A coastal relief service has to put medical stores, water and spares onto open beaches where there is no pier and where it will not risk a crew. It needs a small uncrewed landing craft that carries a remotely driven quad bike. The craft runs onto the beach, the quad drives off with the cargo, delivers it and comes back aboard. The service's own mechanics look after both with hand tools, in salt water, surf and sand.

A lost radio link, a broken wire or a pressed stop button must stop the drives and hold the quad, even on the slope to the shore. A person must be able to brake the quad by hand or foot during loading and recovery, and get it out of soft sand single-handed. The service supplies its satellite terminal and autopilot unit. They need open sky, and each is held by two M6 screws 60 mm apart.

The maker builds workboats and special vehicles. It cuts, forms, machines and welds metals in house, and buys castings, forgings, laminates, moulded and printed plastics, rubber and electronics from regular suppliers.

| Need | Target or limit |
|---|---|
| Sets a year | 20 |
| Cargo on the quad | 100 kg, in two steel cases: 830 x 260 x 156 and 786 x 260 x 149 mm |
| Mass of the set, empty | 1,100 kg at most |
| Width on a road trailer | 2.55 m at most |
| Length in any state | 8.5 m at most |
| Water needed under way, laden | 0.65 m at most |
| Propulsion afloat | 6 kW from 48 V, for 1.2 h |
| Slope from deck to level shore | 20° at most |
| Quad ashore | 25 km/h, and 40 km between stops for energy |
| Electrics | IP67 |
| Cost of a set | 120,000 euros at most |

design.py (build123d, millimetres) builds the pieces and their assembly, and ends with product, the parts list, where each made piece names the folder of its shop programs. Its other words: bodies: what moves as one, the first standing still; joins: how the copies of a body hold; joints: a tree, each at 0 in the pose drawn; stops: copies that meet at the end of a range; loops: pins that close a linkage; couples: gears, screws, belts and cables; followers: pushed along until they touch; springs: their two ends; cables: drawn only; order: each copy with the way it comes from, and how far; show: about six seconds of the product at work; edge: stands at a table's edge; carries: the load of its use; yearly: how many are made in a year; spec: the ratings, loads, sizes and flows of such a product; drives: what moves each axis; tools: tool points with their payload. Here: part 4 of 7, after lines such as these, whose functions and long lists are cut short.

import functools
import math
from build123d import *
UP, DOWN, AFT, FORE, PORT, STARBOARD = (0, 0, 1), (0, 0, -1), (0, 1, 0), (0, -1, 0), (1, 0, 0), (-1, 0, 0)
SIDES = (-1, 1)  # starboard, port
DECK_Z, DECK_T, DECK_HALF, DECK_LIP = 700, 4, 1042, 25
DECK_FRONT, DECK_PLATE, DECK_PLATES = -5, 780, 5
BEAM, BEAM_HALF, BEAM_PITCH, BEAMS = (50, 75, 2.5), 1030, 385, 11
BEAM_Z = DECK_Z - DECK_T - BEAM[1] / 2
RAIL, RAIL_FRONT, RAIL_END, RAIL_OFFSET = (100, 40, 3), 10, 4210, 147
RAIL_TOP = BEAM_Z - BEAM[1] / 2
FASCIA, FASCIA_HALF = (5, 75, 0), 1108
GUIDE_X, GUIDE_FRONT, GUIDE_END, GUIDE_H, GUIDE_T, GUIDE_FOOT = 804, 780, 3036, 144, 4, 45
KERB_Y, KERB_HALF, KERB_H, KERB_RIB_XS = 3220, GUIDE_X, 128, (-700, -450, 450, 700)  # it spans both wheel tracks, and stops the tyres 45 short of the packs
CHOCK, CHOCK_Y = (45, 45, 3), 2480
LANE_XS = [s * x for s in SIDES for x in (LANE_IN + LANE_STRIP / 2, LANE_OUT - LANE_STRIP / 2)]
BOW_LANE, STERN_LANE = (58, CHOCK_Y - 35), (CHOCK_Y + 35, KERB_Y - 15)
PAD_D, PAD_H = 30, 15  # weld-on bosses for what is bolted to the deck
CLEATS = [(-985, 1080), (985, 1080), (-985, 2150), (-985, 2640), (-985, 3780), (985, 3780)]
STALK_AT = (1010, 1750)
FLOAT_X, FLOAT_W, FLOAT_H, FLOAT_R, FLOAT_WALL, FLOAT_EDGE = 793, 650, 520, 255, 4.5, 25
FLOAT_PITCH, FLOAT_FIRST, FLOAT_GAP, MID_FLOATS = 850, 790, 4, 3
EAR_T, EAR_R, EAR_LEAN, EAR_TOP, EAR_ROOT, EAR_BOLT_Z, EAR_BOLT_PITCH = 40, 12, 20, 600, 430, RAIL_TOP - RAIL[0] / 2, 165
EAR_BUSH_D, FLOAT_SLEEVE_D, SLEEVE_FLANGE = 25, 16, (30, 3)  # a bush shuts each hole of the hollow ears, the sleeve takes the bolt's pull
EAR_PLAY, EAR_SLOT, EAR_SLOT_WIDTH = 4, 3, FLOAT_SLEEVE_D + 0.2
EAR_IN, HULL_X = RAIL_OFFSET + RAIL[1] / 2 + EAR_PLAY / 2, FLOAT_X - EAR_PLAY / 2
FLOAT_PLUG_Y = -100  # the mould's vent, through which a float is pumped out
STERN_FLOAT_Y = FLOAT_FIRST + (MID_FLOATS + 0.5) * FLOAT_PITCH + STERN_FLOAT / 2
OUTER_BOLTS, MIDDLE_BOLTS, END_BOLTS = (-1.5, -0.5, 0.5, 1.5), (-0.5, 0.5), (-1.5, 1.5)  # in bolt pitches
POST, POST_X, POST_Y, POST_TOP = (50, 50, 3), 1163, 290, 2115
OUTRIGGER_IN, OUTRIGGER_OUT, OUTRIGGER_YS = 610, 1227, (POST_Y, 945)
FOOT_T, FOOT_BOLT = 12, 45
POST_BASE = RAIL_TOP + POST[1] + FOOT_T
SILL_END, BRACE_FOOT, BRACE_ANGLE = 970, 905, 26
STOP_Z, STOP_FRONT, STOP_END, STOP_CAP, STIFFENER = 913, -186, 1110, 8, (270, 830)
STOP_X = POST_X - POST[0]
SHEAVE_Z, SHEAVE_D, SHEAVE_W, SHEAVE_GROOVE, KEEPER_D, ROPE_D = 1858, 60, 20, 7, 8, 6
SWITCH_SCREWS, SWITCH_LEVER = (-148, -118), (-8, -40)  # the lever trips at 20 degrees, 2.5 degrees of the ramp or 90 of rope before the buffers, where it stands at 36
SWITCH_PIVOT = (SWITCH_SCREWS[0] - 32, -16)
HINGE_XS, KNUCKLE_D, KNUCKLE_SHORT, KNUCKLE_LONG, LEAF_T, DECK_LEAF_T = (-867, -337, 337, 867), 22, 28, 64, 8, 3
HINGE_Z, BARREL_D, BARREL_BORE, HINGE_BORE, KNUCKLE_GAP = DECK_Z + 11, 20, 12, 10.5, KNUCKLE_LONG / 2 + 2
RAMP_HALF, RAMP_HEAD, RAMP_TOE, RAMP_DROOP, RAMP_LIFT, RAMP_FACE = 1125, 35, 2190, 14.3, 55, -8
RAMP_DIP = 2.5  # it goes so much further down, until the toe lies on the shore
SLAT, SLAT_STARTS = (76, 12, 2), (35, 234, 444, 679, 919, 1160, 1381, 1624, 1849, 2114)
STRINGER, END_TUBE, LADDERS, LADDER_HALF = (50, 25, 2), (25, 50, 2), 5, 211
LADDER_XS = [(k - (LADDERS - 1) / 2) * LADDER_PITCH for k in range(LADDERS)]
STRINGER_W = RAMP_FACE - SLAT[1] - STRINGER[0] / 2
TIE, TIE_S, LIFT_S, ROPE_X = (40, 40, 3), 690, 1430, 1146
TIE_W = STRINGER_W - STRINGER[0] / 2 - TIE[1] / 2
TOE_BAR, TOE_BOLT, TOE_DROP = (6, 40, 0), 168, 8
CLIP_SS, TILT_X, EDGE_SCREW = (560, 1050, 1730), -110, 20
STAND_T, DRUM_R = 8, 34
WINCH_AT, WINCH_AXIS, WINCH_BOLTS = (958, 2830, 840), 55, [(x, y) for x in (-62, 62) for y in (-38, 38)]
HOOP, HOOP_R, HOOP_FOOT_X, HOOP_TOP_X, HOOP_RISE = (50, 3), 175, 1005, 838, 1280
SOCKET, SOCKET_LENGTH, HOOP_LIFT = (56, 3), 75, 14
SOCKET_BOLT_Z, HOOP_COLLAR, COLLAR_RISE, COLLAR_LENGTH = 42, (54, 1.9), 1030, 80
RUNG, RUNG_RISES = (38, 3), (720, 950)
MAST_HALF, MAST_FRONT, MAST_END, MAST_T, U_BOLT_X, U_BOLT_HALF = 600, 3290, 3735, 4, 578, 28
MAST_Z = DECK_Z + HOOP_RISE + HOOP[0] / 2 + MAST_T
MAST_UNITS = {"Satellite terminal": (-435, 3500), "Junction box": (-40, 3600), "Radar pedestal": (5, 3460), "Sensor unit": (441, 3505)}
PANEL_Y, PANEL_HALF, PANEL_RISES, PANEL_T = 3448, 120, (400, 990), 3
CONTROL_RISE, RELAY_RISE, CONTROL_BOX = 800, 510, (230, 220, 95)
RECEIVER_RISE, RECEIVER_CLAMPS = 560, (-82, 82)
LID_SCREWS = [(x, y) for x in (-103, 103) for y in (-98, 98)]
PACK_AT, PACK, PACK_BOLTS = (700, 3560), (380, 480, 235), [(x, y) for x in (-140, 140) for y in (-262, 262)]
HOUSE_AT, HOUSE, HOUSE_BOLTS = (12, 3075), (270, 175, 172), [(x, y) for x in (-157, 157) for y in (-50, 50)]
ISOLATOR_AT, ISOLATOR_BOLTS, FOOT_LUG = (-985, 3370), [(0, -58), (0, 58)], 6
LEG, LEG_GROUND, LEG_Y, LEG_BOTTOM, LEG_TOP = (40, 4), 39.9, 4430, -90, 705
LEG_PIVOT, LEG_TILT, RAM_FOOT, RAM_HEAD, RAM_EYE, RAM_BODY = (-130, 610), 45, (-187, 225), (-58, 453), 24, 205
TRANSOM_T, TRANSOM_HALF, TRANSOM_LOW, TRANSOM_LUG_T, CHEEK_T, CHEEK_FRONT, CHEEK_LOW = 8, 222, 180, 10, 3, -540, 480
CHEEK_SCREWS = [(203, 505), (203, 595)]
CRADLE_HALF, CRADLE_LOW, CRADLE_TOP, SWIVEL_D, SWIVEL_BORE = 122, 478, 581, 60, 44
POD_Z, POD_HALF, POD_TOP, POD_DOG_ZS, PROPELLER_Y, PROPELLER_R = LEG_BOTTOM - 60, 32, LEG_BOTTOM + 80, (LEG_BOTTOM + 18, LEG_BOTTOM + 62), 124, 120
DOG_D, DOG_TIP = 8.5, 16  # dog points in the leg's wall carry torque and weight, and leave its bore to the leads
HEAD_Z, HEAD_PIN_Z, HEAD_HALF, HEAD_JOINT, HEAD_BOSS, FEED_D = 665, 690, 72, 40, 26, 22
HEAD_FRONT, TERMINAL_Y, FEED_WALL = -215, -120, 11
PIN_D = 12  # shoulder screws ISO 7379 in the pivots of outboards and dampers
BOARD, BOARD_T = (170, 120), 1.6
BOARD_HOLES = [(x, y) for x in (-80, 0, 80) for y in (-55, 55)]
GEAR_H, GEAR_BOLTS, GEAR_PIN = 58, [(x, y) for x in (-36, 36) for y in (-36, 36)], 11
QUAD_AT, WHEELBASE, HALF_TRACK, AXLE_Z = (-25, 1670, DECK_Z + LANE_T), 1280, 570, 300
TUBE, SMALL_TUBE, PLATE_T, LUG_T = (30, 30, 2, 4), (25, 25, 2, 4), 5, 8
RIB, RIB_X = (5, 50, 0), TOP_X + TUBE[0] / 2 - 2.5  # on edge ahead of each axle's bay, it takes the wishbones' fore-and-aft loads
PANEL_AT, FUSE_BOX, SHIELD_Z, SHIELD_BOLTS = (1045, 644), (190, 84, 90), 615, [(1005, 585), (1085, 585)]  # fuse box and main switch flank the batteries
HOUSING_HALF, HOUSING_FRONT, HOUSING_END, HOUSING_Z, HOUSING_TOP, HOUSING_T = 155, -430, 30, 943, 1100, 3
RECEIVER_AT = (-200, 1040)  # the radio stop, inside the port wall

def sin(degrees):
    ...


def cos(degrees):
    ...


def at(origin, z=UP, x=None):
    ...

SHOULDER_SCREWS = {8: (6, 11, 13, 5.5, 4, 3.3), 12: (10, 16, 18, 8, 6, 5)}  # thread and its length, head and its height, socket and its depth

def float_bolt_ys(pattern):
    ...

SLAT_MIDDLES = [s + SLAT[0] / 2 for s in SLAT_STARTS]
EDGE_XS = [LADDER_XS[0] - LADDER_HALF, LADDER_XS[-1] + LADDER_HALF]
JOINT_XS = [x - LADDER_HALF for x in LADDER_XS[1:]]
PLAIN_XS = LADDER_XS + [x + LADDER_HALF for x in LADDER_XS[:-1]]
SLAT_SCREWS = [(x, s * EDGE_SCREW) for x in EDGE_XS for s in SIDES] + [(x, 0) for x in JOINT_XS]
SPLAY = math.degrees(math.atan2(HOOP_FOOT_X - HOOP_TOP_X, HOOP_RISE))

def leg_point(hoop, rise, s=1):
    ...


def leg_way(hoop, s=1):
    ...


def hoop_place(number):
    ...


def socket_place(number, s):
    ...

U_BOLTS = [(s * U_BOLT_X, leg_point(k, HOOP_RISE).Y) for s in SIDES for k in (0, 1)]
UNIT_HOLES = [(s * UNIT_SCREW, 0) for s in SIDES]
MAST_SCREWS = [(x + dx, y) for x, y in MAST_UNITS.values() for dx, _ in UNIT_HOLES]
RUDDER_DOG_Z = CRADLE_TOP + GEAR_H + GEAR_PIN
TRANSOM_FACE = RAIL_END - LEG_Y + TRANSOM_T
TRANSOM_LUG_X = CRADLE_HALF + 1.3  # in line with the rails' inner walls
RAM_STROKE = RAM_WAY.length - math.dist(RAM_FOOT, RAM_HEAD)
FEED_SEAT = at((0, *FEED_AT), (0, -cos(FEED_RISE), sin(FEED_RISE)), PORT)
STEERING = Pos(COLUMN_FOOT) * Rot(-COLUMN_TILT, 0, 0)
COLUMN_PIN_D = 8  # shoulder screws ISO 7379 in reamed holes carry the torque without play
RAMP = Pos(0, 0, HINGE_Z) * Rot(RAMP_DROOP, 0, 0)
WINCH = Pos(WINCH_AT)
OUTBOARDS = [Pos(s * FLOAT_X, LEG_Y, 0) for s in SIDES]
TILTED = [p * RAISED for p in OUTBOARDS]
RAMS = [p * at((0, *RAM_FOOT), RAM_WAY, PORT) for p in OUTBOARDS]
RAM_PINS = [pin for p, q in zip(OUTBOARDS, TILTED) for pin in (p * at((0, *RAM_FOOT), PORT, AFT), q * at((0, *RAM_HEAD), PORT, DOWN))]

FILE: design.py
PACKS = [Pos(s * PACK_AT[0], PACK_AT[1], DECK_Z + PAD_H) for s in SIDES]
HOUSE_PLACE, ISOLATOR = Pos(*HOUSE_AT, DECK_Z + PAD_H), Pos(*ISOLATOR_AT, DECK_Z + PAD_H)
DECK_BOLTS = [p * Pos(x, y) for p, bolts in ((PACKS[0], PACK_BOLTS), (PACKS[1], PACK_BOLTS), (HOUSE_PLACE, HOUSE_BOLTS), (ISOLATOR, ISOLATOR_BOLTS)) for x, y in bolts]
PANEL = at((HOOP_FOOT_X, PANEL_Y, DECK_Z), (-cos(SPLAY), 0, -sin(SPLAY)), (-sin(SPLAY), 0, cos(SPLAY))) * Pos(0, 0, RUNG[0] / 2)
CONTROL = PANEL * Pos(CONTROL_RISE, 0, PANEL_T)
CONTROL_LID = CONTROL * Pos(0, 0, CONTROL_BOX[2])
MAST = {name: Pos(x, y, MAST_Z) for name, (x, y) in MAST_UNITS.items()}
TILT = RAMP * at((TILT_X, -TIE_S - TIE[0] / 2, TIE_W), FORE, PORT)
RECEIVER = at(leg_point(0, RECEIVER_RISE), leg_way(0).cross(Vector(FORE)), leg_way(0))
U_CLAMPS = [*(Pos(x, y, DECK_Z + HOOP_RISE) for x, y in U_BOLTS), *(RECEIVER * Pos(x, 0, 0) for x in RECEIVER_CLAMPS)]
FLIP = Rot(180, 0, 0)
FLOATS = {name: [Pos(s * HULL_X, y, 0) for s in SIDES for y in ys] for name, ys in (
    ("Bow float", [FLOAT_FIRST]), ("Mid float", [FLOAT_FIRST + (k + 1) * FLOAT_PITCH for k in range(MID_FLOATS)]), ("Stern float", [STERN_FLOAT_Y]))}
POST_FEET = [(s, y) for s in SIDES for y in OUTRIGGER_YS]
SHEAVE_SEATS = [at((s * (POST_X - POST[0] / 2), POST_Y, SHEAVE_Z), (-s, 0, 0), UP) for s in SIDES]


def ear_spots(n, pattern, out):
    """At the bolts of the outer (n = 1) or inner (n = -1) rails, so far out from the face that the ears lie beside."""
    return [at((s * (FLOAT_X + n * (RAIL_OFFSET + RAIL[1] / 2 + out)), y, EAR_BOLT_Z), (s * n, 0, 0), AFT) for s in SIDES for y in float_bolt_ys(pattern)]


PLACES = {
    "Outer rail": [Pos(s * (FLOAT_X + RAIL_OFFSET), 0, EAR_BOLT_Z) * Rot(0, 90 - 90 * s, 0) for s in SIDES],
    "Inner rail": [Pos(s * (FLOAT_X - RAIL_OFFSET), 0, EAR_BOLT_Z) * Rot(0, 90 + 90 * s, 0) for s in SIDES],
    "Crossbeam": [Pos(0, DECK_FRONT + BEAM[0] / 2 + k * BEAM_PITCH, BEAM_Z) for k in range(BEAMS)],
    "Bow fascia": [Pos(0, DECK_FRONT - FASCIA[0] / 2, BEAM_Z)],
    "Deck plate": [Pos(0, DECK_FRONT + k * DECK_PLATE, DECK_Z) for k in range(DECK_PLATES)],
    "Side guide": [at((s * GUIDE_X, (GUIDE_FRONT + GUIDE_END) / 2, DECK_Z), UP, (s, 0, 0)) for s in SIDES],
    "Guide trim": [at((s * (GUIDE_X + GUIDE_T / 2), (GUIDE_FRONT + GUIDE_END) / 2, DECK_Z + GUIDE_H), FORE, PORT) for s in SIDES],
    "Rear kerb": [at((0, KERB_Y, DECK_Z), UP, AFT)],
    "Kerb rib": [at((x, KERB_Y, DECK_Z), UP, AFT) for x in KERB_RIB_XS],
    "Chock": [at((0, CHOCK_Y, DECK_Z + CHOCK[1] / 2), UP, (s, 0, 0)) for s in SIDES],
    "Bow lane": [Pos(x, BOW_LANE[0], DECK_Z) for x in LANE_XS],
    "Stern lane": [Pos(x, STERN_LANE[0], DECK_Z) for x in LANE_XS],
    "Deck pad": [p * Pos(0, 0, -PAD_H) for p in DECK_BOLTS],
    "Cleat": [Pos(x, y, DECK_Z) for x, y in CLEATS],
    **FLOATS,
    "Float plug": [p * Pos(0, FLOAT_PLUG_Y, FLOAT_H) for places in FLOATS.values() for p in places],
    "Ear bush": ear_spots(1, MIDDLE_BOLTS, EAR_T) + ear_spots(-1, OUTER_BOLTS, EAR_T + EAR_PLAY),
    "Slotted bush": ear_spots(1, END_BOLTS, EAR_T),
    "Float sleeve": ear_spots(1, OUTER_BOLTS, EAR_T),
    "Inner sleeve": ear_spots(-1, MIDDLE_BOLTS, EAR_T + 2 * EAR_PLAY),
    "Float bolt": ear_spots(1, OUTER_BOLTS, EAR_T + SLEEVE_FLANGE[1]),
    "Inner bolt": ear_spots(-1, MIDDLE_BOLTS, EAR_T + 2 * EAR_PLAY + SLEEVE_FLANGE[1]),
    "Float nut": [p * FLIP for p in ear_spots(1, OUTER_BOLTS, -RAIL[1]) + ear_spots(-1, MIDDLE_BOLTS, -RAIL[1])],
    "Outrigger": [at((s * POST_X, y, RAIL_TOP + POST[1] / 2), UP, (s, 0, 0)) for s, y in POST_FEET],
    "Post foot": [Pos(s * POST_X, y, POST_BASE - FOOT_T) for s, y in POST_FEET],
    "Post bolt": [Pos(s * POST_X + n * FOOT_BOLT, y, POST_BASE) for s, y in POST_FEET for n in SIDES],
    "Post nut": [at((s * POST_X + n * FOOT_BOLT, y, RAIL_TOP), DOWN) for s, y in POST_FEET for n in SIDES],
    "Post": [Pos(s * POST_X, POST_Y, POST_BASE) for s in SIDES],
    "Post sleeve": [Pos(s * POST_X + n * FOOT_BOLT, y, POST_BASE - FOOT_T) for s, y in POST_FEET for n in SIDES] + SHEAVE_SEATS,
    "Rope keeper": [p * Pos((SHEAVE_D + KEEPER_D) / 2 + 2, 0, 0) for p in SHEAVE_SEATS],
    "Post sill": [Pos(s * POST_X, 0, POST_BASE + POST[1] / 2) for s in SIDES],
    "Post brace": [Pos(s * POST_X, BRACE_FOOT, POST_BASE + POST[1]) * Rot(90 + BRACE_ANGLE, 0, 0) for s in SIDES],
    "Stop arm": [Pos(s * STOP_X, 0, STOP_Z) for s in SIDES],
    "Stop stiffener": [Pos(s * STOP_X, 0, STOP_Z + POST[1]) for s in SIDES],
    "Stop cap": [at((s * STOP_X, STOP_FRONT, STOP_Z), FORE) for s in SIDES],
    "Buffer": [at((s * STOP_X, STOP_FRONT - STOP_CAP, STOP_Z), FORE) for s in SIDES],
    "Limit switch": [Pos(STOP_X, 0, STOP_Z - POST[1] / 2)],

    "Switch lever": [Pos(STOP_X, 0, STOP_Z - POST[1] / 2) * Pos(0, *SWITCH_PIVOT)],
    "Limit switch screw": [at((STOP_X, y, STOP_Z - POST[1] / 2 - 20), DOWN) for y in SWITCH_SCREWS],
    "Sheave": [at((s * (POST_X - POST[0] / 2 - 0.3), POST_Y, SHEAVE_Z), (-s, 0, 0)) for s in SIDES],
    "Sheave sleeve": SHEAVE_SEATS,
    "Sheave bolt": [at((s * (POST_X - POST[0] / 2 - SHEAVE_W - 3.6), POST_Y, SHEAVE_Z), (-s, 0, 0)) for s in SIDES],
    "Sheave nut": [at((s * (POST_X + POST[0] / 2), POST_Y, SHEAVE_Z), (s, 0, 0)) for s in SIDES],
    "Edge stringer": [RAMP * Pos(x, 0, STRINGER_W) for x in EDGE_XS],
    "Joint stringer": [RAMP * Pos(x, 0, STRINGER_W) for x in JOINT_XS],
    "Stringer": [RAMP * Pos(x, 0, STRINGER_W) for x in PLAIN_XS],
    "Slat": [RAMP * Pos(0, -s, RAMP_FACE - SLAT[1] / 2) for s in SLAT_MIDDLES],
    "Slat screw": [RAMP * Pos(x, n - s, RAMP_FACE) for s in SLAT_MIDDLES for x, n in SLAT_SCREWS if RAMP_HEAD + END_TUBE[0] + 5 < s - n < RAMP_TOE - END_TUBE[0] - 5],
    "Head tube": [RAMP * Pos(0, -RAMP_HEAD - END_TUBE[0] / 2, STRINGER_W)],
    "Toe tube": [RAMP * Pos(x, END_TUBE[0] / 2 - RAMP_TOE, STRINGER_W) for x in LADDER_XS],
    "Toe sleeve": [RAMP * at((x + s * TOE_BOLT, -RAMP_TOE, STRINGER_W - TOE_DROP), FORE) for x in LADDER_XS for s in SIDES],
    "Toe bar": [RAMP * Pos(0, -RAMP_TOE - TOE_BAR[0] / 2, STRINGER_W - TOE_DROP)],
    "Toe bolt": [RAMP * at((x + s * TOE_BOLT, -RAMP_TOE - TOE_BAR[0], STRINGER_W - TOE_DROP), FORE) for x in LADDER_XS for s in SIDES],
    "Toe nut": [RAMP * at((x + s * TOE_BOLT, END_TUBE[0] - RAMP_TOE, STRINGER_W - TOE_DROP), AFT) for x in LADDER_XS for s in SIDES],
    "Ramp tie": [RAMP * Pos(0, -TIE_S, TIE_W)],
    "Lifting beam": [RAMP * Pos(0, -LIFT_S, TIE_W)],
    "Rope eye": [RAMP * Pos(s * ROPE_X, -LIFT_S, TIE_W + TIE[1] / 2) for s in SIDES],
    "Ramp clip": [RAMP * at((s * (EDGE_XS[1] + STRINGER[1] / 2), -d, STRINGER_W), UP, (s, 0, 0)) for s in SIDES for d in CLIP_SS],
    "Tilt sensor": [TILT],
    "Tilt sensor screw": [TILT * Pos(x, y, 5) for x, y in UNIT_HOLES],
    "Deck leaf": [Pos(x, 0, DECK_Z) for x in HINGE_XS],
    "Deck knuckle": [at((x + s * KNUCKLE_GAP, 0, HINGE_Z), (s, 0, 0), UP) for x in HINGE_XS for s in SIDES],
    "Ramp knuckle": [at((x - KNUCKLE_LONG / 2, 0, HINGE_Z), PORT) for x in HINGE_XS],
    "Hinge leaf": [RAMP * Pos(x, 0, 0) for x in HINGE_XS],
    "Hinge bush": [at((x + s * KNUCKLE_LONG / 2, 0, HINGE_Z), (s, 0, 0)) for x in HINGE_XS for s in SIDES],
    "Hinge bolt": [at((x - KNUCKLE_GAP - KNUCKLE_SHORT, 0, HINGE_Z), STARBOARD) for x in HINGE_XS],
    "Hinge nut": [at((x + KNUCKLE_GAP + KNUCKLE_SHORT, 0, HINGE_Z), PORT) for x in HINGE_XS],
    "Winch stand": [WINCH],
    "Winch frame": [WINCH],
    "Winch drum": [WINCH],
    "Winch fairlead": [WINCH],
    "Winch knob": [WINCH],
    "Winch bolt": [WINCH * at((x, y, -STAND_T), DOWN) for x, y in WINCH_BOLTS],
    "Front hoop": [hoop_place(0)],
    "Rear hoop": [hoop_place(1)],
    "Hoop collar": [at(leg_point(k, COLLAR_RISE, s), leg_way(k, s)) for k in (0, 1) for s in SIDES],
    **{name: [socket_place(k, s) * at((0, n * s * SOCKET[0] / 2, SOCKET_BOLT_Z), (0, n * s, 0)) for k in (0, 1) for s in SIDES] for name, n in (("Socket bolt", -1), ("Socket nut", 1))},
    "Front socket": [socket_place(0, s) for s in SIDES],
    "Rear socket": [socket_place(1, s) for s in SIDES],
    "Lower rung": [at(leg_point(0, RUNG_RISES[0], s), AFT, (-s * sin(SPLAY), 0, cos(SPLAY))) for s in SIDES],
    "Upper rung": [at(leg_point(0, RUNG_RISES[1], s), AFT, (-s * sin(SPLAY), 0, cos(SPLAY))) for s in SIDES],
    "Mast plate": [Pos(0, 0, MAST_Z)],
    "U-bolt": [p * Rot(0, 0, 90) for p in U_CLAMPS],
    "U-bolt nut": [p * Pos(0, s * U_BOLT_HALF, HOOP[0] / 2 + MAST_T) for p in U_CLAMPS for s in SIDES],
    **{name: [place] for name, place in MAST.items()},
    "Sensor window": [MAST["Sensor unit"]],
    "GNSS puck": [MAST["Sensor unit"]],
    "Radio aerial": [MAST["Sensor unit"] * Pos(-90, y, 136) for y in (-15, 62)],
    "Mast screw": [at((x, y, MAST_Z - MAST_T), DOWN) for x, y in MAST_SCREWS],
    "Box panel": [PANEL],
    "Control box": [CONTROL],
    "Control lid": [CONTROL_LID],
    "Control lid screw": [CONTROL_LID * Pos(x, y, 4) for x, y in LID_SCREWS],
    "Relay box": [PANEL * Pos(RELAY_RISE, 0, PANEL_T)],
    "Box screw": [PANEL * Pos(x + dx, 0, 0) * FLIP for x in (CONTROL_RISE, RELAY_RISE) for dx, _ in UNIT_HOLES],
    "Stop receiver": [RECEIVER * Pos(0, 0, HOOP[0] / 2)],
    "Stop button": [CONTROL_LID * Pos(0, 0, 4)],
    "Stop contacts": [CONTROL_LID],
    "Drive board": [CONTROL * Pos(0, 0, 20)],
    "Board screw": [CONTROL * Pos(x, y, 20 + BOARD_T) for x, y in BOARD_HOLES],
    "Deck camera": [Pos(*STALK_AT, DECK_Z)],
    "Battery pack": PACKS,
    "Battery hood": PACKS,
    "Winch battery": [HOUSE_PLACE],
    "Main switch": [ISOLATOR],
    "Main switch knob": [ISOLATOR],
    "Deck bolt": [p * Pos(0, 0, FOOT_LUG) for p in DECK_BOLTS],
    "Transom bracket": OUTBOARDS,
    "Port cheek": OUTBOARDS,
    "Starboard cheek": OUTBOARDS,
    "Cheek screw": [p * at((s * x, TRANSOM_FACE + CHEEK_T, z), AFT) for p in OUTBOARDS for s in SIDES for x, z in CHEEK_SCREWS],
    "Transom lug": [p * Pos(x, 0, 0) for p in OUTBOARDS for x in (-TRANSOM_LUG_X - TRANSOM_LUG_T, TRANSOM_LUG_X)],
    "Tilt bush": [p * at((s * TRANSOM_LUG_X, *LEG_PIVOT), (-s, 0, 0)) for p in OUTBOARDS for s in SIDES],
    "Pivot screw": [p * at((s * (CRADLE_HALF - TRANSOM_T), *LEG_PIVOT), (s, 0, 0)) for p in OUTBOARDS for s in SIDES],
    "Tilt nut": [p * at((s * (CRADLE_HALF - TRANSOM_T), *LEG_PIVOT), (-s, 0, 0)) for p in OUTBOARDS for s in SIDES],
    "Ram lug": [p * Pos(0, 0, z) for p in RAM_PINS for z in (-RAM_EYE / 2 - TRANSOM_T, RAM_EYE / 2)],
    "Ram screw": [p * at((0, 0, RAM_EYE / 2 + TRANSOM_T), DOWN) for p in RAM_PINS],
    "Ram nut": [p * Pos(0, 0, RAM_EYE / 2 + TRANSOM_T) for p in RAM_PINS],
    "Tilt ram": RAMS,
    "Tilt rod": RAMS,
    **dict.fromkeys(("Tilt cradle", "Transom shelf", "Outboard leg", "Pod motor", "Pod rotor", "Motor controller", "Head cowl", "Head cap"), TILTED),
    "Swivel tube": [p * Pos(0, 0, CRADLE_LOW - 3) for p in TILTED],
    "Swivel bush": [p * at((0, 0, z), way) for p in TILTED for z, way in ((CRADLE_TOP + 3, UP), (CRADLE_LOW - 3, DOWN))],
    "Rudder gear": [p * Pos(0, 0, CRADLE_TOP) * Rot(0, 0, 90) for p in TILTED],
    "Rudder output": [p * Pos(0, 0, CRADLE_TOP) for p in TILTED],
    "Rudder gear bolt": [p * at((x, y, CRADLE_TOP - TRANSOM_T), DOWN) for p in TILTED for x, y in GEAR_BOLTS],
    "Dog screw": [p * at((s * DOG_TIP, 0, z), (s, 0, 0)) for p in TILTED for z in (*POD_DOG_ZS, RUDDER_DOG_Z) for s in SIDES],
    "Propeller": [p * at((0, PROPELLER_Y, POD_Z), AFT, PORT) for p in TILTED],
    "Propeller nut": [p * at((0, PROPELLER_Y + 60, POD_Z), AFT) for p in TILTED],
    "Leg bolt": [p * at((s * HEAD_BOSS, 0, HEAD_PIN_Z), (s, 0, 0)) for p in TILTED for s in SIDES],
    "Head spacer": [p * at((s * LEG_GROUND / 2, 0, HEAD_PIN_Z), (s, 0, 0)) for p in TILTED for s in SIDES],
    "Head screw": [p * at((s * (HEAD_HALF + 4.3), HEAD_JOINT - 10, HEAD_Z + 70), (s, 0, 0)) for p in TILTED for s in SIDES],
    "Feed gland": [p * FEED_SEAT for p in TILTED],
    "Gland nut": [p * FEED_SEAT * at((0, 0, -FEED_WALL), DOWN, PORT) for p in TILTED],
    "Terminal block": [p * Pos(0, TERMINAL_Y, HEAD_Z + 5) for p in TILTED],
    "Terminal screw": [p * at((x, TERMINAL_Y, HEAD_Z), DOWN) for p in TILTED for x, _ in UNIT_HOLES],
}

# Screws and nuts: A4 stainless on the craft, zinc-plated class 10.9 on the quad. Screws in tapped holes go in with thread locker.
FASTENERS = {
    "Float bolt": "ISO4017 M10x100", "Float nut": "ISO7040 M10", "Post bolt": "ISO4017 M10x80", "Post nut": "ISO7040 M10",
    "Limit switch screw": "TAPPING 4.8x32", "Sheave bolt": "ISO4017 M10x90", "Sheave nut": "ISO7040 M10",
    "Slat screw": "TAPPING 4.8x22", "Toe bolt": "ISO7380 M8x45", "Toe nut": "ISO7040 M8", "Tilt sensor screw": "TAPPING 4.8x16",
    "Hinge bolt": "ISO4014 M10x140", "Hinge nut": "ISO7040 M10", "Winch bolt": "ISO4017 M8x20",
    "U-bolt nut": "ISO7040 M6", "Mast screw": "ISO4017 M6x16", "Control lid screw": "ISO7380 M4x16", "Box screw": "ISO7380 M6x12",
    "Board screw": "ISO7045 M3x8", "Deck bolt": "ISO4017 M8x20", "Rudder gear bolt": "ISO4017 M8x20",
    "Leg bolt": "ISO4017 M6x10", "Tilt nut": "ISO7040 M10", "Ram nut": "ISO7040 M10", "Propeller nut": "ISO7040 M12", "Cheek screw": "TAPPING 4.8x16",
    "Head screw": "TAPPING 4.8x16", "Terminal screw": "ISO7380 M6x16", "Inner bolt": "ISO4017 M10x110", "Socket bolt": "ISO4017 M8x70", "Socket nut": "ISO7040 M8",
}
FASTENERS |= {
    "Pivot bolt": "ISO4014 M12x210", "Pivot nut": "ISO7040 M12", "Stud nut": "ISO7040 M10", "Damper nut": "ISO7040 M10",
    "Guard screw": "TAPPING 4.8x13", "Upright bolt": "ISO4017 M8x25", "Wheel bolt": "ISO4017 M10x35",
    "Rod end bolt": "ISO4017 M10x70", "Rod end nut": "ISO7040 M10", "Mounting bolt": "ISO4017 M10x20", "Flange bolt": "ISO4017 M8x16",
    "Steering gear bolt": "ISO4017 M8x20", "Column nut": "ISO7040 M6",
    "Clamp nut": "ISO7040 M6", "Lever screw": "ISO4026 M6x12", "Servo screw": "TAPPING 2.9x9.5", "Bracket bolt": "ISO4017 M6x20", "Unit screw": "ISO7380 M6x16",
    "Silencer bolt": "ISO4017 M8x20", "Silencer nut": "ISO7040 M8", "Seat bolt": "ISO4017 M6x45", "Panel screw": "TAPPING 4.8x16", "Visor screw": "TAPPING 4.8x22",
    "Lamp nut": "ISO7040 M8", "Tail lamp bolt": "ISO4017 M6x40", "Rack bolt": "ISO4017 M8x100", "Rack nut": "ISO7040 M8",
    "Housing bolt": "ISO7380 M6x40", "Housing nut": "ISO7040 M6", "Board standoff": "STANDOFF M3x12", "Aerial nut": "ISO7040 M8",
    "Pedal post": "ISO4017 M6x30", "Anchor post": "ISO4017 M6x55", "Jam nut": "ISO4032 M6",
    "Shelf bolt": "ISO4017 M8x25", "Stop brake bolt": "ISO4017 M8x20", "Switch bolt": "ISO4017 M8x12", "Shield nut": "ISO7040 M6", "Heel nut": "ISO7040 M6", "Horn bolt": "ISO4017 M6x8",
}


# ---------------------------------------------------------------- the product
def made(material, finish, *names, **more):
    return {n: {"folder": n.lower().replace(" ", "_").replace("-", "_"), "material": material, "finish": finish, **more} for n in names}


def bought(what, material, parts, **more):
    """parts: {name: (finish, grams)} or {name: (finish, grams, threads)}."""
    return {n: {"bought": what, "material": material, "finish": p[0], "grams": p[1], **({"threads": p[2]} if len(p) > 2 else {}), **more} for n, p in parts.items()}


PITCHES = {3: 0.5, 4: 0.7, 5: 0.8, 6: 1, 8: 1.25, 10: 1.5, 12: 1.75, 16: 2, 22: 1.5, 32: 1.5, 50: 1.5}


def thread(d, start, end, male=False):
    return [{"male": male, "d": d, "pitch": PITCHES[d], "from": list(start), "to": list(end)}]


def tapped(d, centres, start, end):
    return [t for x, y in centres for t in thread(d, (x, y, start), (x, y, end))]


def radial(d, heights, outside, inside):
    """Tapped holes from both sides along x."""
    return [t for z in heights for s in SIDES for t in thread(d, (s * outside, 0, z), (s * inside, 0, z))]


def copies(*names):
    return [f"{name}-{k + 1}" for name in names for k in range(len(PLACES[name]))]


def place_of(copy):
    name, _, number = copy.rpartition("-")
    return PLACES[name][int(number) - 1]


def heading(place, way=UP):
    return (place * Pos(way)).position - place.position


def joined(how, first, second):
    """Each copy of the first piece (or of a list) with the nearest copy of the second."""
    ones, others = (copies(n) if isinstance(n, str) else n for n in (first, second))
    return [[a, min(others, key=lambda b: (place_of(a).position - place_of(b).position).length), how] for a in ones]


def all_joined(how, first, second):
    ones, others = (copies(n) if isinstance(n, str) else n for n in (first, second))
    return [[a, b, how] for a in ones for b in others]


def put(what, way, travel=400):
    names = copies(what) if isinstance(what, str) and what in PLACES else [what] if isinstance(what, str) else what
    return [{"put": names, "from": list(way), "travel": travel}]


def moved(what, *path):
    return [{"put": [what] if isinstance(what, str) else what, "path": [list(move) for move in path]}]


def inserted(name, travel=None, only=None, way=UP):
    """Copies that each come along their own axis (way, in the piece's coordinates); those that share a direction share a step."""
    steps = {}
    for copy, place in zip(copies(name), PLACES[name]):
        if only is None or copy in only:
            direction = heading(place, way)
            steps.setdefault(tuple(round(v, 5) + 0.0 for v in direction), []).append(copy)
    length = FASTENERS.get(name, "").partition("x")[2]
    return [step for direction, names in steps.items() for step in put(names, direction, travel or (float(length) + 2 if length else 20))]


def each(names, travel=None, *then, way=UP):
    """One step a copy, along its own axis; then: the moves that bring it there."""
    steps = []
    for copy in names:
        length = FASTENERS.get(copy.rpartition("-")[0], "").partition("x")[2]
        move = heading(place_of(copy), way) * (travel or (float(length) + 1 if length else 20))
        steps += moved(copy, move, *then) if then else put(copy, move.normalized(), round(move.length, 1))
    return steps


def group(name, *steps):
    return [{"group": name, "steps": [step for some in steps for step in some]}]


def pivot(name, on, moves, point, axis, limits=None, kind="hinge", **more):
    return {"name": name, "type": kind, "on": on, "moves": moves, "at": list(point), "axis": list(axis), **({"range": limits} if limits else {}), **more}


ALLOY, SHEET_ALLOY, STEEL = "aluminium 6061-T6", "aluminium 5052-H32", "mild steel S235"
UNIT_THREADS = tapped(6, UNIT_HOLES, 0, 14)
SHOULDER_THREAD, COLUMN_THREAD = (thread(size, (0, 0, 0), (0, 0, -tip), True) for size, tip, *_ in (SHOULDER_SCREWS[PIN_D], SHOULDER_SCREWS[COLUMN_PIN_D]))
BUSH = "filled pa6 with solid lubricant"
WINCH_UNIT = "electric winch 11 kN, IP67 with booted terminals: 12 V motor, 1.1 kN at 25 A, 150:1 planetary gear with load brake, roller fairlead"
SIDE_NAMES = ("starboard", "port")

CRAFT_PIECES = {
    **made(ALLOY, "aluminium", "Outer rail", "Inner rail", "Crossbeam", "Bow fascia", "Chock", "Outrigger", "Post", "Post sill", "Post brace", "Stop arm", "Stop stiffener",
           "Edge stringer", "Joint stringer", "Stringer", "Slat", "Head tube", "Toe tube", "Toe bar", "Ramp tie", "Lifting beam", "Deck knuckle", "Ramp knuckle",
           "Front socket", "Rear socket", "Lower rung", "Upper rung", "Swivel tube", "Post foot", "Hinge leaf", "Post sleeve", "Toe sleeve", "Float sleeve", "Inner sleeve", "Rope keeper", "Hoop collar"),
    **made(ALLOY, "aluminium", "Deck pad", threads=thread(8, (0, 0, 0), (0, 0, PAD_H))),
    **made(ALLOY, "aluminium", "Stop cap", threads=thread(10, (0, 0, 0), (0, 0, STOP_CAP))),
    **made("aluminium 6061-T4", "aluminium", "Front hoop", "Rear hoop"),
    **made(SHEET_ALLOY, "aluminium", "Deck plate", "Side guide", "Rear kerb", "Ramp clip", "Deck leaf", "Winch stand", "Mast plate", "Box panel", "Transom bracket", "Transom shelf",
           "Kerb rib", "Port cheek", "Starboard cheek", "Transom lug", "Tilt cradle", "Ram lug"),
    **made("HDPE", "#23262a plastic", "Bow float", "Mid float", "Stern float", "Slotted bush"),
    **made("rubber EPDM", "#2e2e30 rubber", "Bow lane", "Stern lane", "Guide trim"),
    **made("acetal (POM)", "black plastic", "Sheave"),
    **made("stainless steel 316", "stainless steel", "Sheave sleeve"),
    **made("stainless steel 316", "stainless steel", "Outboard leg", threads=radial(6, [HEAD_PIN_Z], LEG_GROUND / 2, DOG_TIP)),
    **made("PA12", "white paint", "Head cowl"),
    **made("PA12", "black plastic", "Head cap"),
    **made("fabric", "#7d848c plastic", "Battery hood"),
    **made("FR4", "green plastic", "Drive board"),
    **bought("weld-on cleat 156 mm", "aluminium", {"Cleat": ("aluminium", 130)}),
    **bought("rubber buffer 50 x 30, stud M10", "rubber", {"Buffer": ("black rubber", 110, thread(10, (0, 0, 0), (0, 0, -28), True))}),
    **bought("limit switch with adjustable roller lever, trips at 20 degrees, IP67, 2 NC with positive opening, 10 A", "zinc", {"Limit switch": ("#8a7a55 paint", 140), "Switch lever": ("#8a7a55 paint", 20)}),
    **bought("spin-weld bush 25 x 16 x 40", "HDPE", {"Ear bush": ("#23262a plastic", 11)}),
    **bought("spin-weld boss 25 with sealed screw plug and vent membrane", "HDPE", {"Float plug": ("#23262a plastic", 12)}),
    **bought("hexagon bolt ISO 4014 M10 x 140, A4", "stainless steel 316", {"Hinge bolt": ("stainless steel", 98, thread(10, (0, 0, -108), (0, 0, -140), True))}),
    **bought("tilt sensor IP67, CAN, 12 V 0.5 W", "aluminium", {"Tilt sensor": ("dark grey paint", 260)}),
    **bought("weld-in fairlead ring for 6 mm rope, flared and polished", ALLOY, {"Rope eye": ("aluminium", 17)}),
    **bought("flanged plain bush 10 x 12 x 15, flange 18, plastic", BUSH, {"Hinge bush": ("dark grey plastic", 1)}),
    **bought("flanged plain bush 40 x 44 x 30, flange 52, plastic", BUSH, {"Swivel bush": ("dark grey plastic", 13)}),
    **bought(WINCH_UNIT, "steel", {
        "Winch frame": ("black paint", 5600, tapped(8, WINCH_BOLTS, 0, 20)), "Winch drum": ("#b9b9b4 paint", 1100), "Winch fairlead": ("zinc steel", 1200), "Winch knob": ("#c8201e plastic", 90)}),
    **bought("U-bolt M6 for 50 mm tube, A4", "stainless steel 316", {"U-bolt": ("stainless steel", 38, [t for s in SIDES for t in thread(6, (s * U_BOLT_HALF, 0, 41), (s * U_BOLT_HALF, 0, 18), True)])}),
    **bought("flat satellite terminal with wedge mount, 12 V 60 W, IP67", "PC", {"Satellite terminal": ("#8e9399 plastic", 2900, UNIT_THREADS)}),
    **bought("network junction box with 5-port switch, 12 V 5 W, IP67", "PC", {"Junction box": ("white plastic", 800, UNIT_THREADS)}),
    **bought("radar pedestal 160 mm with heading and pitch sensor, 12 V 1 W, IP67", "aluminium", {"Radar pedestal": ("white paint", 900, UNIT_THREADS)}),
    **bought("marine autopilot unit with stereo camera, GNSS and mesh radio, 12 V 30 W, IP67", "PC", {
        "Sensor unit": ("white plastic", 2400, UNIT_THREADS), "Sensor window": ("black plastic", 120), "GNSS puck": ("black plastic", 150), "Radio aerial": ("black plastic", 45)}),
    **bought("enclosure 230 x 220 x 95 with ten glands, IP67", "PC", {"Control box": ("#c9c6bd plastic", 800, tapped(6, UNIT_HOLES, 0, 12) + tapped(3, BOARD_HOLES, 20, 10) + tapped(4, LID_SCREWS, CONTROL_BOX[2], CONTROL_BOX[2] - 16))}),
    **bought("enclosure lid 230 x 220 with foamed-in gasket", "PC", {"Control lid": ("#c9c6bd plastic", 240)}),
    **bought("power box IP67: 48 V 250 A main contactor, 12 V reversing contactor with 40 A breaker, 48 to 12 V 40 A converter, fuses, CAN terminals, a gland for each cable", "PC", {"Relay box": ("#c9c6bd plastic", 1900, UNIT_THREADS)}),
    **bought("radio stop receiver with two relay contacts that only a live link holds closed, 12 V 2 W, IP67", "aluminium", {"Stop receiver": ("#c9c6bd paint", 450)}),
    **bought("sealed mushroom stop button for a 22.3 mm hole, IP67, latching, 2 NC", "pa6", {
        "Stop button": ("red plastic", 28, thread(22, (0, 0, -13), (0, 0, -0.5), True)), "Stop contacts": ("grey plastic", 32, thread(22, (0, 0, 0), (0, 0, -12)))}),
    **bought("action camera, 12 V 4 W, IP67, on a jointed stalk with adhesive foot", "PC", {"Deck camera": ("black plastic", 330)}),
    **bought("LiFePO4 battery 48 V 100 Ah with BMS, thermistor and 100 A fuse, IP67", "aluminium", {"Battery pack": ("dark grey paint", 42000)}),
    **bought("LiFePO4 battery 12 V 60 Ah in a box, with BMS, thermistor and 80 A fuse, IP67", "PP", {"Winch battery": ("black plastic", 8000)}),
    **bought("battery isolator 48 V 300 A, IP67", "PA6", {"Main switch": ("dark grey plastic", 320), "Main switch knob": ("#e8541c plastic", 30)}),
    **bought("hollow-shaft worm gear motor 12 V 12 A, 150 N m, 3.5 rpm, self-locking, with absolute encoder, IP67", "aluminium", {
        "Rudder gear": ("black paint", 2300, tapped(8, GEAR_BOLTS, 0, 18)), "Rudder output": ("stainless steel", 800, radial(12, [GEAR_H + GEAR_PIN], POD_HALF, LEG[0] / 2))}),
    **bought("brushless pod motor 48 V 3 kW, 1500 rpm, with water-cooled 100 A CAN controller in its nose, socket 40 H8, ball bearings, double lip seal and anode, IP68", "aluminium", {
        "Pod motor": ("black paint", 4800, radial(12, POD_DOG_ZS, POD_HALF, LEG[0] / 2)), "Motor controller": ("black paint", 1100),
        "Pod rotor": ("stainless steel", 3000, thread(12, (0, PROPELLER_Y + 56, POD_Z), (0, PROPELLER_Y + 78, POD_Z), True))}),
    **bought("three-blade propeller 240 x 270, splined", "PA6-GF30", {"Propeller": ("#e8541c plastic", 380)}),
    **bought("terminal block with two sealed 150 A plugs and a sealed CAN plug, IP67", "PA6", {"Terminal block": ("black plastic", 160, UNIT_THREADS)}),
    **bought("cable gland M32 x 1.5 for 18 to 25 mm, IP68", "PA6", {"Feed gland": ("black plastic", 35, thread(32, (0, 0, 0), (0, 0, -18), True))}),
    **bought("lock nut M32 x 1.5 for cable glands", "PA6", {"Gland nut": ("black plastic", 5, thread(32, (0, 0, 0), (0, 0, 7)))}),
    **bought("spacer sleeve 10 x 6.4 x 6, A4", "stainless steel 316", {"Head spacer": ("stainless steel", 2)}),
    **bought("electro-hydraulic tilt actuator 12 V 6 A, 2.5 kN, 10 mm/s, stroke 130, bushed eyes, with load-holding valve, 3.6 kN shock relief valve and position sender, IP68", "aluminium", {
        "Tilt ram": ("black paint", 2600), "Tilt rod": ("stainless steel", 500)}),
    **bought("flanged plain bush 12 x 14 x 10, flange 20, plastic", BUSH, {"Tilt bush": ("dark grey plastic", 1)}),
    **bought("shoulder screw ISO 7379 12 x 20, M10, A4", "stainless steel 316", {"Pivot screw": ("stainless steel", 42, SHOULDER_THREAD)}),
    **bought("shoulder screw ISO 7379 12 x 40, M10, A4", "stainless steel 316", {"Ram screw": ("stainless steel", 60, SHOULDER_THREAD)}),
    **bought("set screw with dog point ISO 4028 M12 x 20, A4", "stainless steel 316", {"Dog screw": ("stainless steel", 13, thread(12, (0, 0, 20), (0, 0, 6), True))}),
}

RAMP_COPIES = copies("Edge stringer", "Joint stringer", "Stringer", "Slat", "Slat screw", "Head tube", "Toe tube", "Toe sleeve", "Toe bar", "Toe bolt", "Toe nut", "Ramp tie", "Lifting beam",
                     "Rope eye", "Ramp clip", "Tilt sensor", "Tilt sensor screw", "Ramp knuckle", "Hinge leaf", "Hinge bush")
STRINGERS = copies("Edge stringer", "Joint stringer", "Stringer")


def share(k, of, *names):
    """The k-th of equal shares of each piece's copies: one side's, or one corner's."""
    return [copy for name in names for every in [copies(name)] for copy in every[k * len(every) // of:(k + 1) * len(every) // of]]


CRAFT_BODIES = {
    "craft": copies("Outer rail"),
    "ramp": RAMP_COPIES,
    "winch drum": ["Winch drum-1"],
    "switch lever": ["Switch lever-1"],
    **{f"{side} sheave": share(k, 2, "Sheave") for k, side in enumerate(SIDE_NAMES)},
    **{f"{side} cradle": share(k, 2, "Tilt cradle", "Transom shelf", "Swivel tube", "Swivel bush", "Rudder gear", "Rudder gear bolt", "Pivot screw", "Tilt nut")
       + share(2 * k + 1, 4, "Ram lug", "Ram screw", "Ram nut") for k, side in enumerate(SIDE_NAMES)},
    **{f"{side} {name.lower()}": share(k, 2, name) for k, side in enumerate(SIDE_NAMES) for name in ("Tilt ram", "Tilt rod")},
    **{f"{side} leg": share(k, 2, "Outboard leg", "Rudder output", "Dog screw", "Leg bolt", "Head spacer", "Pod motor", "Motor controller", "Head cowl", "Head cap", "Head screw", "Feed gland", "Gland nut", "Terminal block", "Terminal screw")
       for k, side in enumerate(SIDE_NAMES)},
    **{f"{side} propeller": share(k, 2, "Pod rotor", "Propeller", "Propeller nut") for k, side in enumerate(SIDE_NAMES)},
}

# Aluminium is MIG welded, the arch by TIG; the deck is stitched to the beams from below
CRAFT_JOINS = [
    *all_joined("weld", "Crossbeam", copies("Outer rail", "Inner rail")),
    ["Bow fascia-1", "Crossbeam-1", "weld"],
    *([f"Deck plate-{k + 1}", f"Crossbeam-{2 * k + n}", "weld"] for k in range(DECK_PLATES) for n in (1, 2, 3)),
    *(join for k in (0, 1) for join in all_joined("weld", share(k, 2, "Outrigger"), share(k, 2, "Outer rail", "Inner rail"))),
    *all_joined("weld", "Side guide", ["Deck plate-2", "Deck plate-3", "Deck plate-4"]),
    ["Rear kerb-1", "Deck plate-5", "weld"], *all_joined("weld", "Kerb rib", "Rear kerb"), *all_joined("weld", "Chock", ["Deck plate-4"]),
    *([copy, f"Deck plate-{max(int((p.position.Y - DECK_FRONT) // DECK_PLATE), 0) + 1}", "weld"] for name in ("Deck pad", "Cleat", "Deck leaf", "Front socket", "Rear socket", "Winch stand") for copy, p in list(zip(copies(name), PLACES[name]))),
    *joined("weld", "Deck knuckle", "Deck leaf"),
    *all_joined("weld", "Front socket", "Front hoop"), *all_joined("weld", "Rear socket", "Rear hoop"),
    *all_joined("weld", share(0, 2, "Hoop collar"), "Front hoop"), *all_joined("weld", share(1, 2, "Hoop collar"), "Rear hoop"),
    *all_joined("weld", copies("Lower rung", "Upper rung"), copies("Front hoop", "Rear hoop")),
    *all_joined("weld", "Box panel", ["Lower rung-2", "Upper rung-2"]),
    *([f"{a}-{k}", f"{b}-{k}", "weld"] for k in (1, 2) for a, b in (("Post sill", "Post"), ("Post brace", "Post"), ("Post brace", "Post sill"), ("Stop arm", "Post"), ("Stop arm", "Post brace"), ("Stop stiffener", "Stop arm"), ("Stop cap", "Stop arm"))),
    ["Post foot-1", "Post-1", "weld"], ["Post foot-2", "Post sill-1", "weld"], ["Post foot-3", "Post-2", "weld"], ["Post foot-4", "Post sill-2", "weld"],
    *all_joined("weld", STRINGERS, copies("Head tube", "Ramp tie", "Lifting beam")),
    *joined("weld", STRINGERS, "Toe tube"),
    *all_joined("weld", "Slat", copies("Stringer")[:LADDERS]),
    *joined("weld", "Ramp clip", "Edge stringer"),
    *all_joined("weld", copies("Hinge leaf", "Head tube"), ["Slat-1"]), *joined("weld", "Hinge leaf", "Ramp knuckle"),
    *([f"Hinge bush-{k + 1}", f"Ramp knuckle-{k // 2 + 1}", "press"] for k in range(2 * len(HINGE_XS))),
    *all_joined("weld", "Rope eye", "Lifting beam"), *joined("weld", "Toe sleeve", "Toe tube"), *joined("weld", "Rope keeper", "Post"),
    *joined("weld", copies("Post sleeve")[:-2], "Outrigger"), *joined("weld", copies("Post sleeve")[-2:], "Post"),
    *joined("weld", copies("Ear bush", "Slotted bush", "Float plug"), copies(*FLOATS)),  # spin-welded, the bushes into both walls of the ear
    *all_joined("glue", "Bow lane", ["Deck plate-2"]), *all_joined("glue", "Stern lane", ["Deck plate-4"]), *joined("glue", "Guide trim", "Side guide"),
    ["Deck camera-1", "Deck plate-3", "glue"],
    *joined("rests", "Battery hood", "Battery pack"),  # an elastic hem holds it in wind
    *all_joined("weld", ["Transom bracket-1"], ["Outer rail-1", "Inner rail-1"]), *all_joined("weld", ["Transom bracket-2"], ["Outer rail-2", "Inner rail-2"]),
    *(join for k in (0, 1) for join in [
        *all_joined("weld", share(k, 2, "Transom lug") + share(2 * k, 4, "Ram lug"), share(k, 2, "Transom bracket")),
        *all_joined("weld", share(k, 2, "Swivel tube", "Transom shelf") + share(2 * k + 1, 4, "Ram lug"), share(k, 2, "Tilt cradle"))]),
    *joined("weld", "Swivel tube", "Transom shelf"), *joined("press", "Swivel bush", "Swivel tube"), *joined("press", "Tilt bush", "Transom lug"),
]


def fall_length(lift):
    eye = (Pos(0, 0, HINGE_Z) * Rot(RAMP_DROOP - lift, 0, 0) * Pos(0, -LIFT_S, TIE_W)).position
    return (eye - (0, POST_Y, SHEAVE_Z)).length


def outboard_joints(k, side):
    leg, ram = TILTED[k], RAMS[k]
    return [pivot(f"{side} tilt", "craft", f"{side} cradle", (leg * Pos(0, *LEG_PIVOT)).position, STARBOARD, [0, LEG_TILT]),
            pivot(f"{side} tilt ram", "craft", f"{side} tilt ram", ram.position, PORT),
            pivot(f"{side} tilt rod", f"{side} tilt ram", f"{side} tilt rod", (ram * Pos(0, 0, RAM_BODY - 15)).position, heading(ram), [-RAM_STROKE, 0], "slide"),
            pivot(f"{side} rudder", f"{side} cradle", f"{side} leg", (leg * Pos(0, 0, CRADLE_TOP)).position, heading(leg), [-30, 30]),
            pivot(f"{side} propeller", f"{side} leg", f"{side} propeller", (leg * Pos(0, 0, POD_Z)).position, heading(leg, AFT))]


def outboard_steps(k, side):
    """It is built on the bench, hung between the transom's lugs, and pinned to its ram."""
    own, up, aft = functools.partial(share, k, 2), heading(TILTED[k]), heading(TILTED[k], AFT)
    return [
        *group(f"{side} outboard", put(own("Tilt cradle"), up), put(share(2 * k + 1, 4, "Ram lug"), -up), put(own("Transom shelf"), up), put(own("Swivel tube"), up), each(own("Swivel bush"), 50),
               put(own("Rudder gear", "Rudder output"), up), *(each([copy], 22, aft * math.copysign(300, y)) for copy, (_, y) in zip(own("Rudder gear bolt"), GEAR_BOLTS)),
               put(own("Outboard leg"), up, LEG_TOP - LEG_BOTTOM), put(own("Pod motor", "Pod rotor", "Motor controller"), -up, 100), each(own("Dog screw"), 30), put(own("Propeller"), aft), each(own("Propeller nut"), 30),
               group(f"{side} head", put(own("Head cowl"), up), each(own("Feed gland")), moved(own("Gland nut"), heading(TILTED[k] * FEED_SEAT, DOWN) * 30, up * 20, aft * 400),
                     moved(own("Terminal block"), up * 45, aft * 400), each(own("Terminal screw"))),
               put(f"@{side} head", up), each(own("Head spacer", "Leg bolt"), 100), put(own("Head cap"), aft), each(own("Head screw"))),
        *each(own("Tilt bush")), *put(f"@{side} outboard", aft), *each(own("Pivot screw"), 50), *each(own("Tilt nut")),
        *put(own("Tilt ram", "Tilt rod"), heading(RAMS[k], AFT), 40), *each(own("Ram screw"), 60), *each(own("Ram nut"))]


ROPE_PER_DEGREE = 2 * (fall_length(-RAMP_DIP) - fall_length(RAMP_LIFT)) / (RAMP_DIP + RAMP_LIFT)  # wound in for both falls; it grows from 21 to 37 mm as the ramp rises, and the mean is taken

CRAFT_JOINTS = [
    pivot("ramp", "craft", "ramp", (0, 0, HINGE_Z), STARBOARD, [-RAMP_DIP, RAMP_LIFT]),
    pivot("limit switch", "craft", "switch lever", place_of("Switch lever-1").position, PORT, [0, 40]),
    pivot("winch", "craft", "winch drum", Vector(WINCH_AT) + (0, 0, WINCH_AXIS), PORT),
    *(pivot(f"{side} sheave", "craft", f"{side} sheave", (s * (POST_X - POST[0] / 2 - SHEAVE_W / 2), POST_Y, SHEAVE_Z), PORT) for s, side in zip(SIDES, SIDE_NAMES)),
    *(joint for k, side in enumerate(SIDE_NAMES) for joint in outboard_joints(k, side)),
]
# The rope is made fast behind the starboard sheave; the port sheave idles under it
CRAFT_COUPLES = [{"follows": "winch", "drive": "ramp", "ratio": -round(math.degrees(ROPE_PER_DEGREE / (DRUM_R + ROPE_D / 2)), 1), "cable": True}]
CRAFT_STOPS = [{"joint": "ramp", "at": RAMP_LIFT, "between": ["Slat-2", "Buffer-2"]}]
CRAFT_LOOPS = [{"between": [f"{side} tilt rod", f"{side} cradle"], "at": list(RAM_PINS[2 * k + 1].position), "axis": list(PORT)} for k, side in enumerate(SIDE_NAMES)]
CRAFT_FOLLOWERS = [{"joint": "limit switch", "between": ["Switch lever-1", "Edge stringer-2"], "toward": -1}]
CRAFT_DRIVES = [
    {"joint": "ramp", "by": ["Winch frame-1", "Winch drum-1"], "rated": 1320, "peak": 2400, "speed": 2.5, "brake": True},  # 1.1 kN, and 2 kN at the breaker's 40 A, on the least lever of 1.2 m
    *({"joint": f"{side} tilt", "by": share(k, 2, "Tilt ram", "Tilt rod"), "rated": 345, "peak": 345, "speed": 3.4, "brake": True} for k, side in enumerate(SIDE_NAMES)),  # 2.5 kN on a lever of 140 to 167
    *({"joint": f"{side} rudder", "by": share(k, 2, "Rudder gear", "Rudder output"), "rated": 150, "peak": 200, "speed": 20, "brake": True} for k, side in enumerate(SIDE_NAMES)),
    *({"joint": f"{side} propeller", "by": share(k, 2, "Pod motor", "Pod rotor"), "rated": 19, "peak": 30, "speed": 9000} for k, side in enumerate(SIDE_NAMES)),
]

RAMP_UP, RAMP_OUT = Vector(0, -sin(RAMP_DROOP), cos(RAMP_DROOP)), Vector(0, -cos(RAMP_DROOP), -sin(RAMP_DROOP))
INBOARD = Vector(-cos(SPLAY), 0, -sin(SPLAY))
CRAFT_ORDER = [
    *put(copies("Outer rail", "Inner rail"), UP), *put("Crossbeam", UP), *put("Outrigger", UP), *put(copies("Post sleeve")[:-2], UP, 100), *put("Bow fascia", FORE), *put("Transom bracket", AFT), *put(copies("Transom lug") + share(0, 4, "Ram lug") + share(2, 4, "Ram lug"), AFT),
    *put("Deck plate", UP), *put("Side guide", UP), *put(copies("Chock", "Rear kerb", "Winch stand", "Deck pad", "Cleat", "Deck leaf"), UP), *put(copies("Deck knuckle", "Kerb rib"), UP),
    *group("arch", put(copies("Front hoop"), UP), each(share(0, 2, "Hoop collar"), 1200, way=DOWN), put(copies("Lower rung", "Upper rung"), AFT),
           group("rear hoop", put("Rear hoop", UP), each(share(1, 2, "Hoop collar"), 1200, way=DOWN)), put("@rear hoop", AFT),
           inserted("Front socket", 100, way=DOWN), inserted("Rear socket", 100, way=DOWN), put("Box panel", INBOARD)),
    *put("@arch", UP), *inserted("Socket bolt"), *inserted("Socket nut"),
    *(step for k, s in enumerate(SIDES) for step in [
        *group(f"{SIDE_NAMES[k]} post", put(share(k, 2, "Post foot"), UP), put(share(k, 2, "Post"), UP), put(share(k, 2, "Post sill"), UP), put(share(k, 2, "Post brace"), (s, 0, 0)),
               put(share(k, 2, "Stop arm"), (-s, 0, 0)), put(share(k, 2, "Stop stiffener"), (-s, 0, 0)), put(share(k, 2, "Stop cap"), FORE),
               put(copies("Post sleeve")[-2:][k:k + 1] + share(k, 2, "Rope keeper"), (-s, 0, 0), 100)),
        *put(f"@{SIDE_NAMES[k]} post", UP)]),
    *inserted("Post bolt"), *inserted("Post nut"), *put("Buffer", FORE), *put(copies("Limit switch", "Switch lever"), DOWN, 100), *inserted("Limit switch screw"),
    *inserted("Sheave", 100), *inserted("Sheave sleeve", 100), *inserted("Sheave bolt"), *inserted("Sheave nut"),
    *put(copies(*FLOATS), DOWN, 200), *inserted("Ear bush", 60), *inserted("Slotted bush", 60), *moved(copies("Float plug"), (0, 0, 30), (0, -5000, 0)),
    *inserted("Float sleeve", 100), *inserted("Inner sleeve", 100), *inserted("Float bolt"), *inserted("Inner bolt"), *inserted("Float nut"),
    *put(copies("Bow lane", "Stern lane", "Guide trim", "Deck camera"), UP),
    *group("ramp", put(copies("Ramp tie", "Lifting beam"), RAMP_UP), put(STRINGERS, RAMP_UP), put(copies("Head tube", "Toe tube"), RAMP_UP), inserted("Toe sleeve", 50), inserted("Rope eye"), inserted("Ramp clip", 100, way=PORT), put("Slat", RAMP_UP),
           put("Hinge leaf", RAMP_UP), put("Ramp knuckle", -RAMP_OUT), inserted("Slat screw"), put("Toe bar", RAMP_OUT), inserted("Toe bolt"), inserted("Toe nut"),
           inserted("Hinge bush"), put("Tilt sensor", -RAMP_UP), inserted("Tilt sensor screw")),
    *put("@ramp", FORE), *inserted("Hinge bolt"), *inserted("Hinge nut"),
    *put(["Winch frame-1", "Winch drum-1", "Winch fairlead-1", "Winch knob-1"], UP), *inserted("Winch bolt"),
    *put("Battery pack", UP), *put("Winch battery", UP), *put(copies("Main switch", "Main switch knob"), UP), *each(copies("Deck bolt")), *put("Battery hood", UP),
    *put("Mast plate", UP), *inserted("Stop receiver", 100), *inserted("U-bolt", 100, way=DOWN), *inserted("U-bolt nut"),
    *put(copies("Satellite terminal", "Junction box", "Radar pedestal"), UP), *put(copies("Sensor unit", "Sensor window", "GNSS puck", "Radio aerial"), UP), *inserted("Mast screw"),
    *put(copies("Control box", "Relay box"), INBOARD), *inserted("Box screw"), *put("Drive board-1", INBOARD), *inserted("Board screw", only=copies("Board screw")[:len(BOARD_HOLES)]),
    *group("lid", put("Control lid", INBOARD), put("Stop button-1", INBOARD), put("Stop contacts-1", -INBOARD)), *put("@lid", INBOARD), *inserted("Control lid screw"),
    *put("Port cheek", PORT, 100), *put("Starboard cheek", STARBOARD, 100), *inserted("Cheek screw"), *(step for k, side in enumerate(SIDE_NAMES) for step in outboard_steps(k, side)),
]


# ---------------------------------------------------------------- the quad, assembly by assembly: copies, joins, joints and steps
QUAD = Pos(QUAD_AT)
STEER = QUAD * STEERING
SWITCH_SEATS = [QUAD * at((s * (RIB_X + PLATE_T / 2), *PANEL_AT), (s, 0, 0), AFT) for s in SIDES]
QUAD_RECEIVER = QUAD * at((HOUSING_HALF - HOUSING_T, *RECEIVER_AT), STARBOARD, AFT)
QUAD_BODIES, QUAD_JOINS, QUAD_JOINTS, QUAD_LOOPS, QUAD_COUPLES, QUAD_DRIVES, QUAD_SPRINGS, QUAD_STOPS, QUAD_FOLLOWERS = {}, [], [], [], [], [], [], [], []
CORNER_NAMES = {(axle, s): f"{end} {side}" for axle, end in enumerate(("front", "rear")) for s, side in zip(SIDES, SIDE_NAMES)}


def fit(name, *places, body="chassis"):
    """Adds copies of a piece to a body and gives their names."""
    PLACES.setdefault(name, []).extend(places)
    names = copies(name)[-len(places):]
    QUAD_BODIES.setdefault(body, []).extend(names)
    return names


def join(how, first, second):
    QUAD_JOINS.extend(all_joined(how, first, second))


def join_pairs(how, first, second):
    QUAD_JOINS.extend([a, b, how] for a, b in zip(first, second))


def turned(s):
    return Rot(0, 0, 0 if s > 0 else 180)


def overturned(s):
    return Rot(0, 0 if s > 0 else 180, 0)


def world(point):
    return (QUAD * Pos(point)).position


def running_light(s):
    normal, run = Vector(0.32 * s, -0.95, 0).normalized(), Vector(0.95 * s, 0.32, 0).normalized()
    return QUAD * at(Vector(260 * s, -380, 663) + run * 90, normal, run * cos(11) + Vector(UP) * sin(11))


def hand(s, name):
    return f"{SIDE_NAMES[s > 0].capitalize()} {name}"
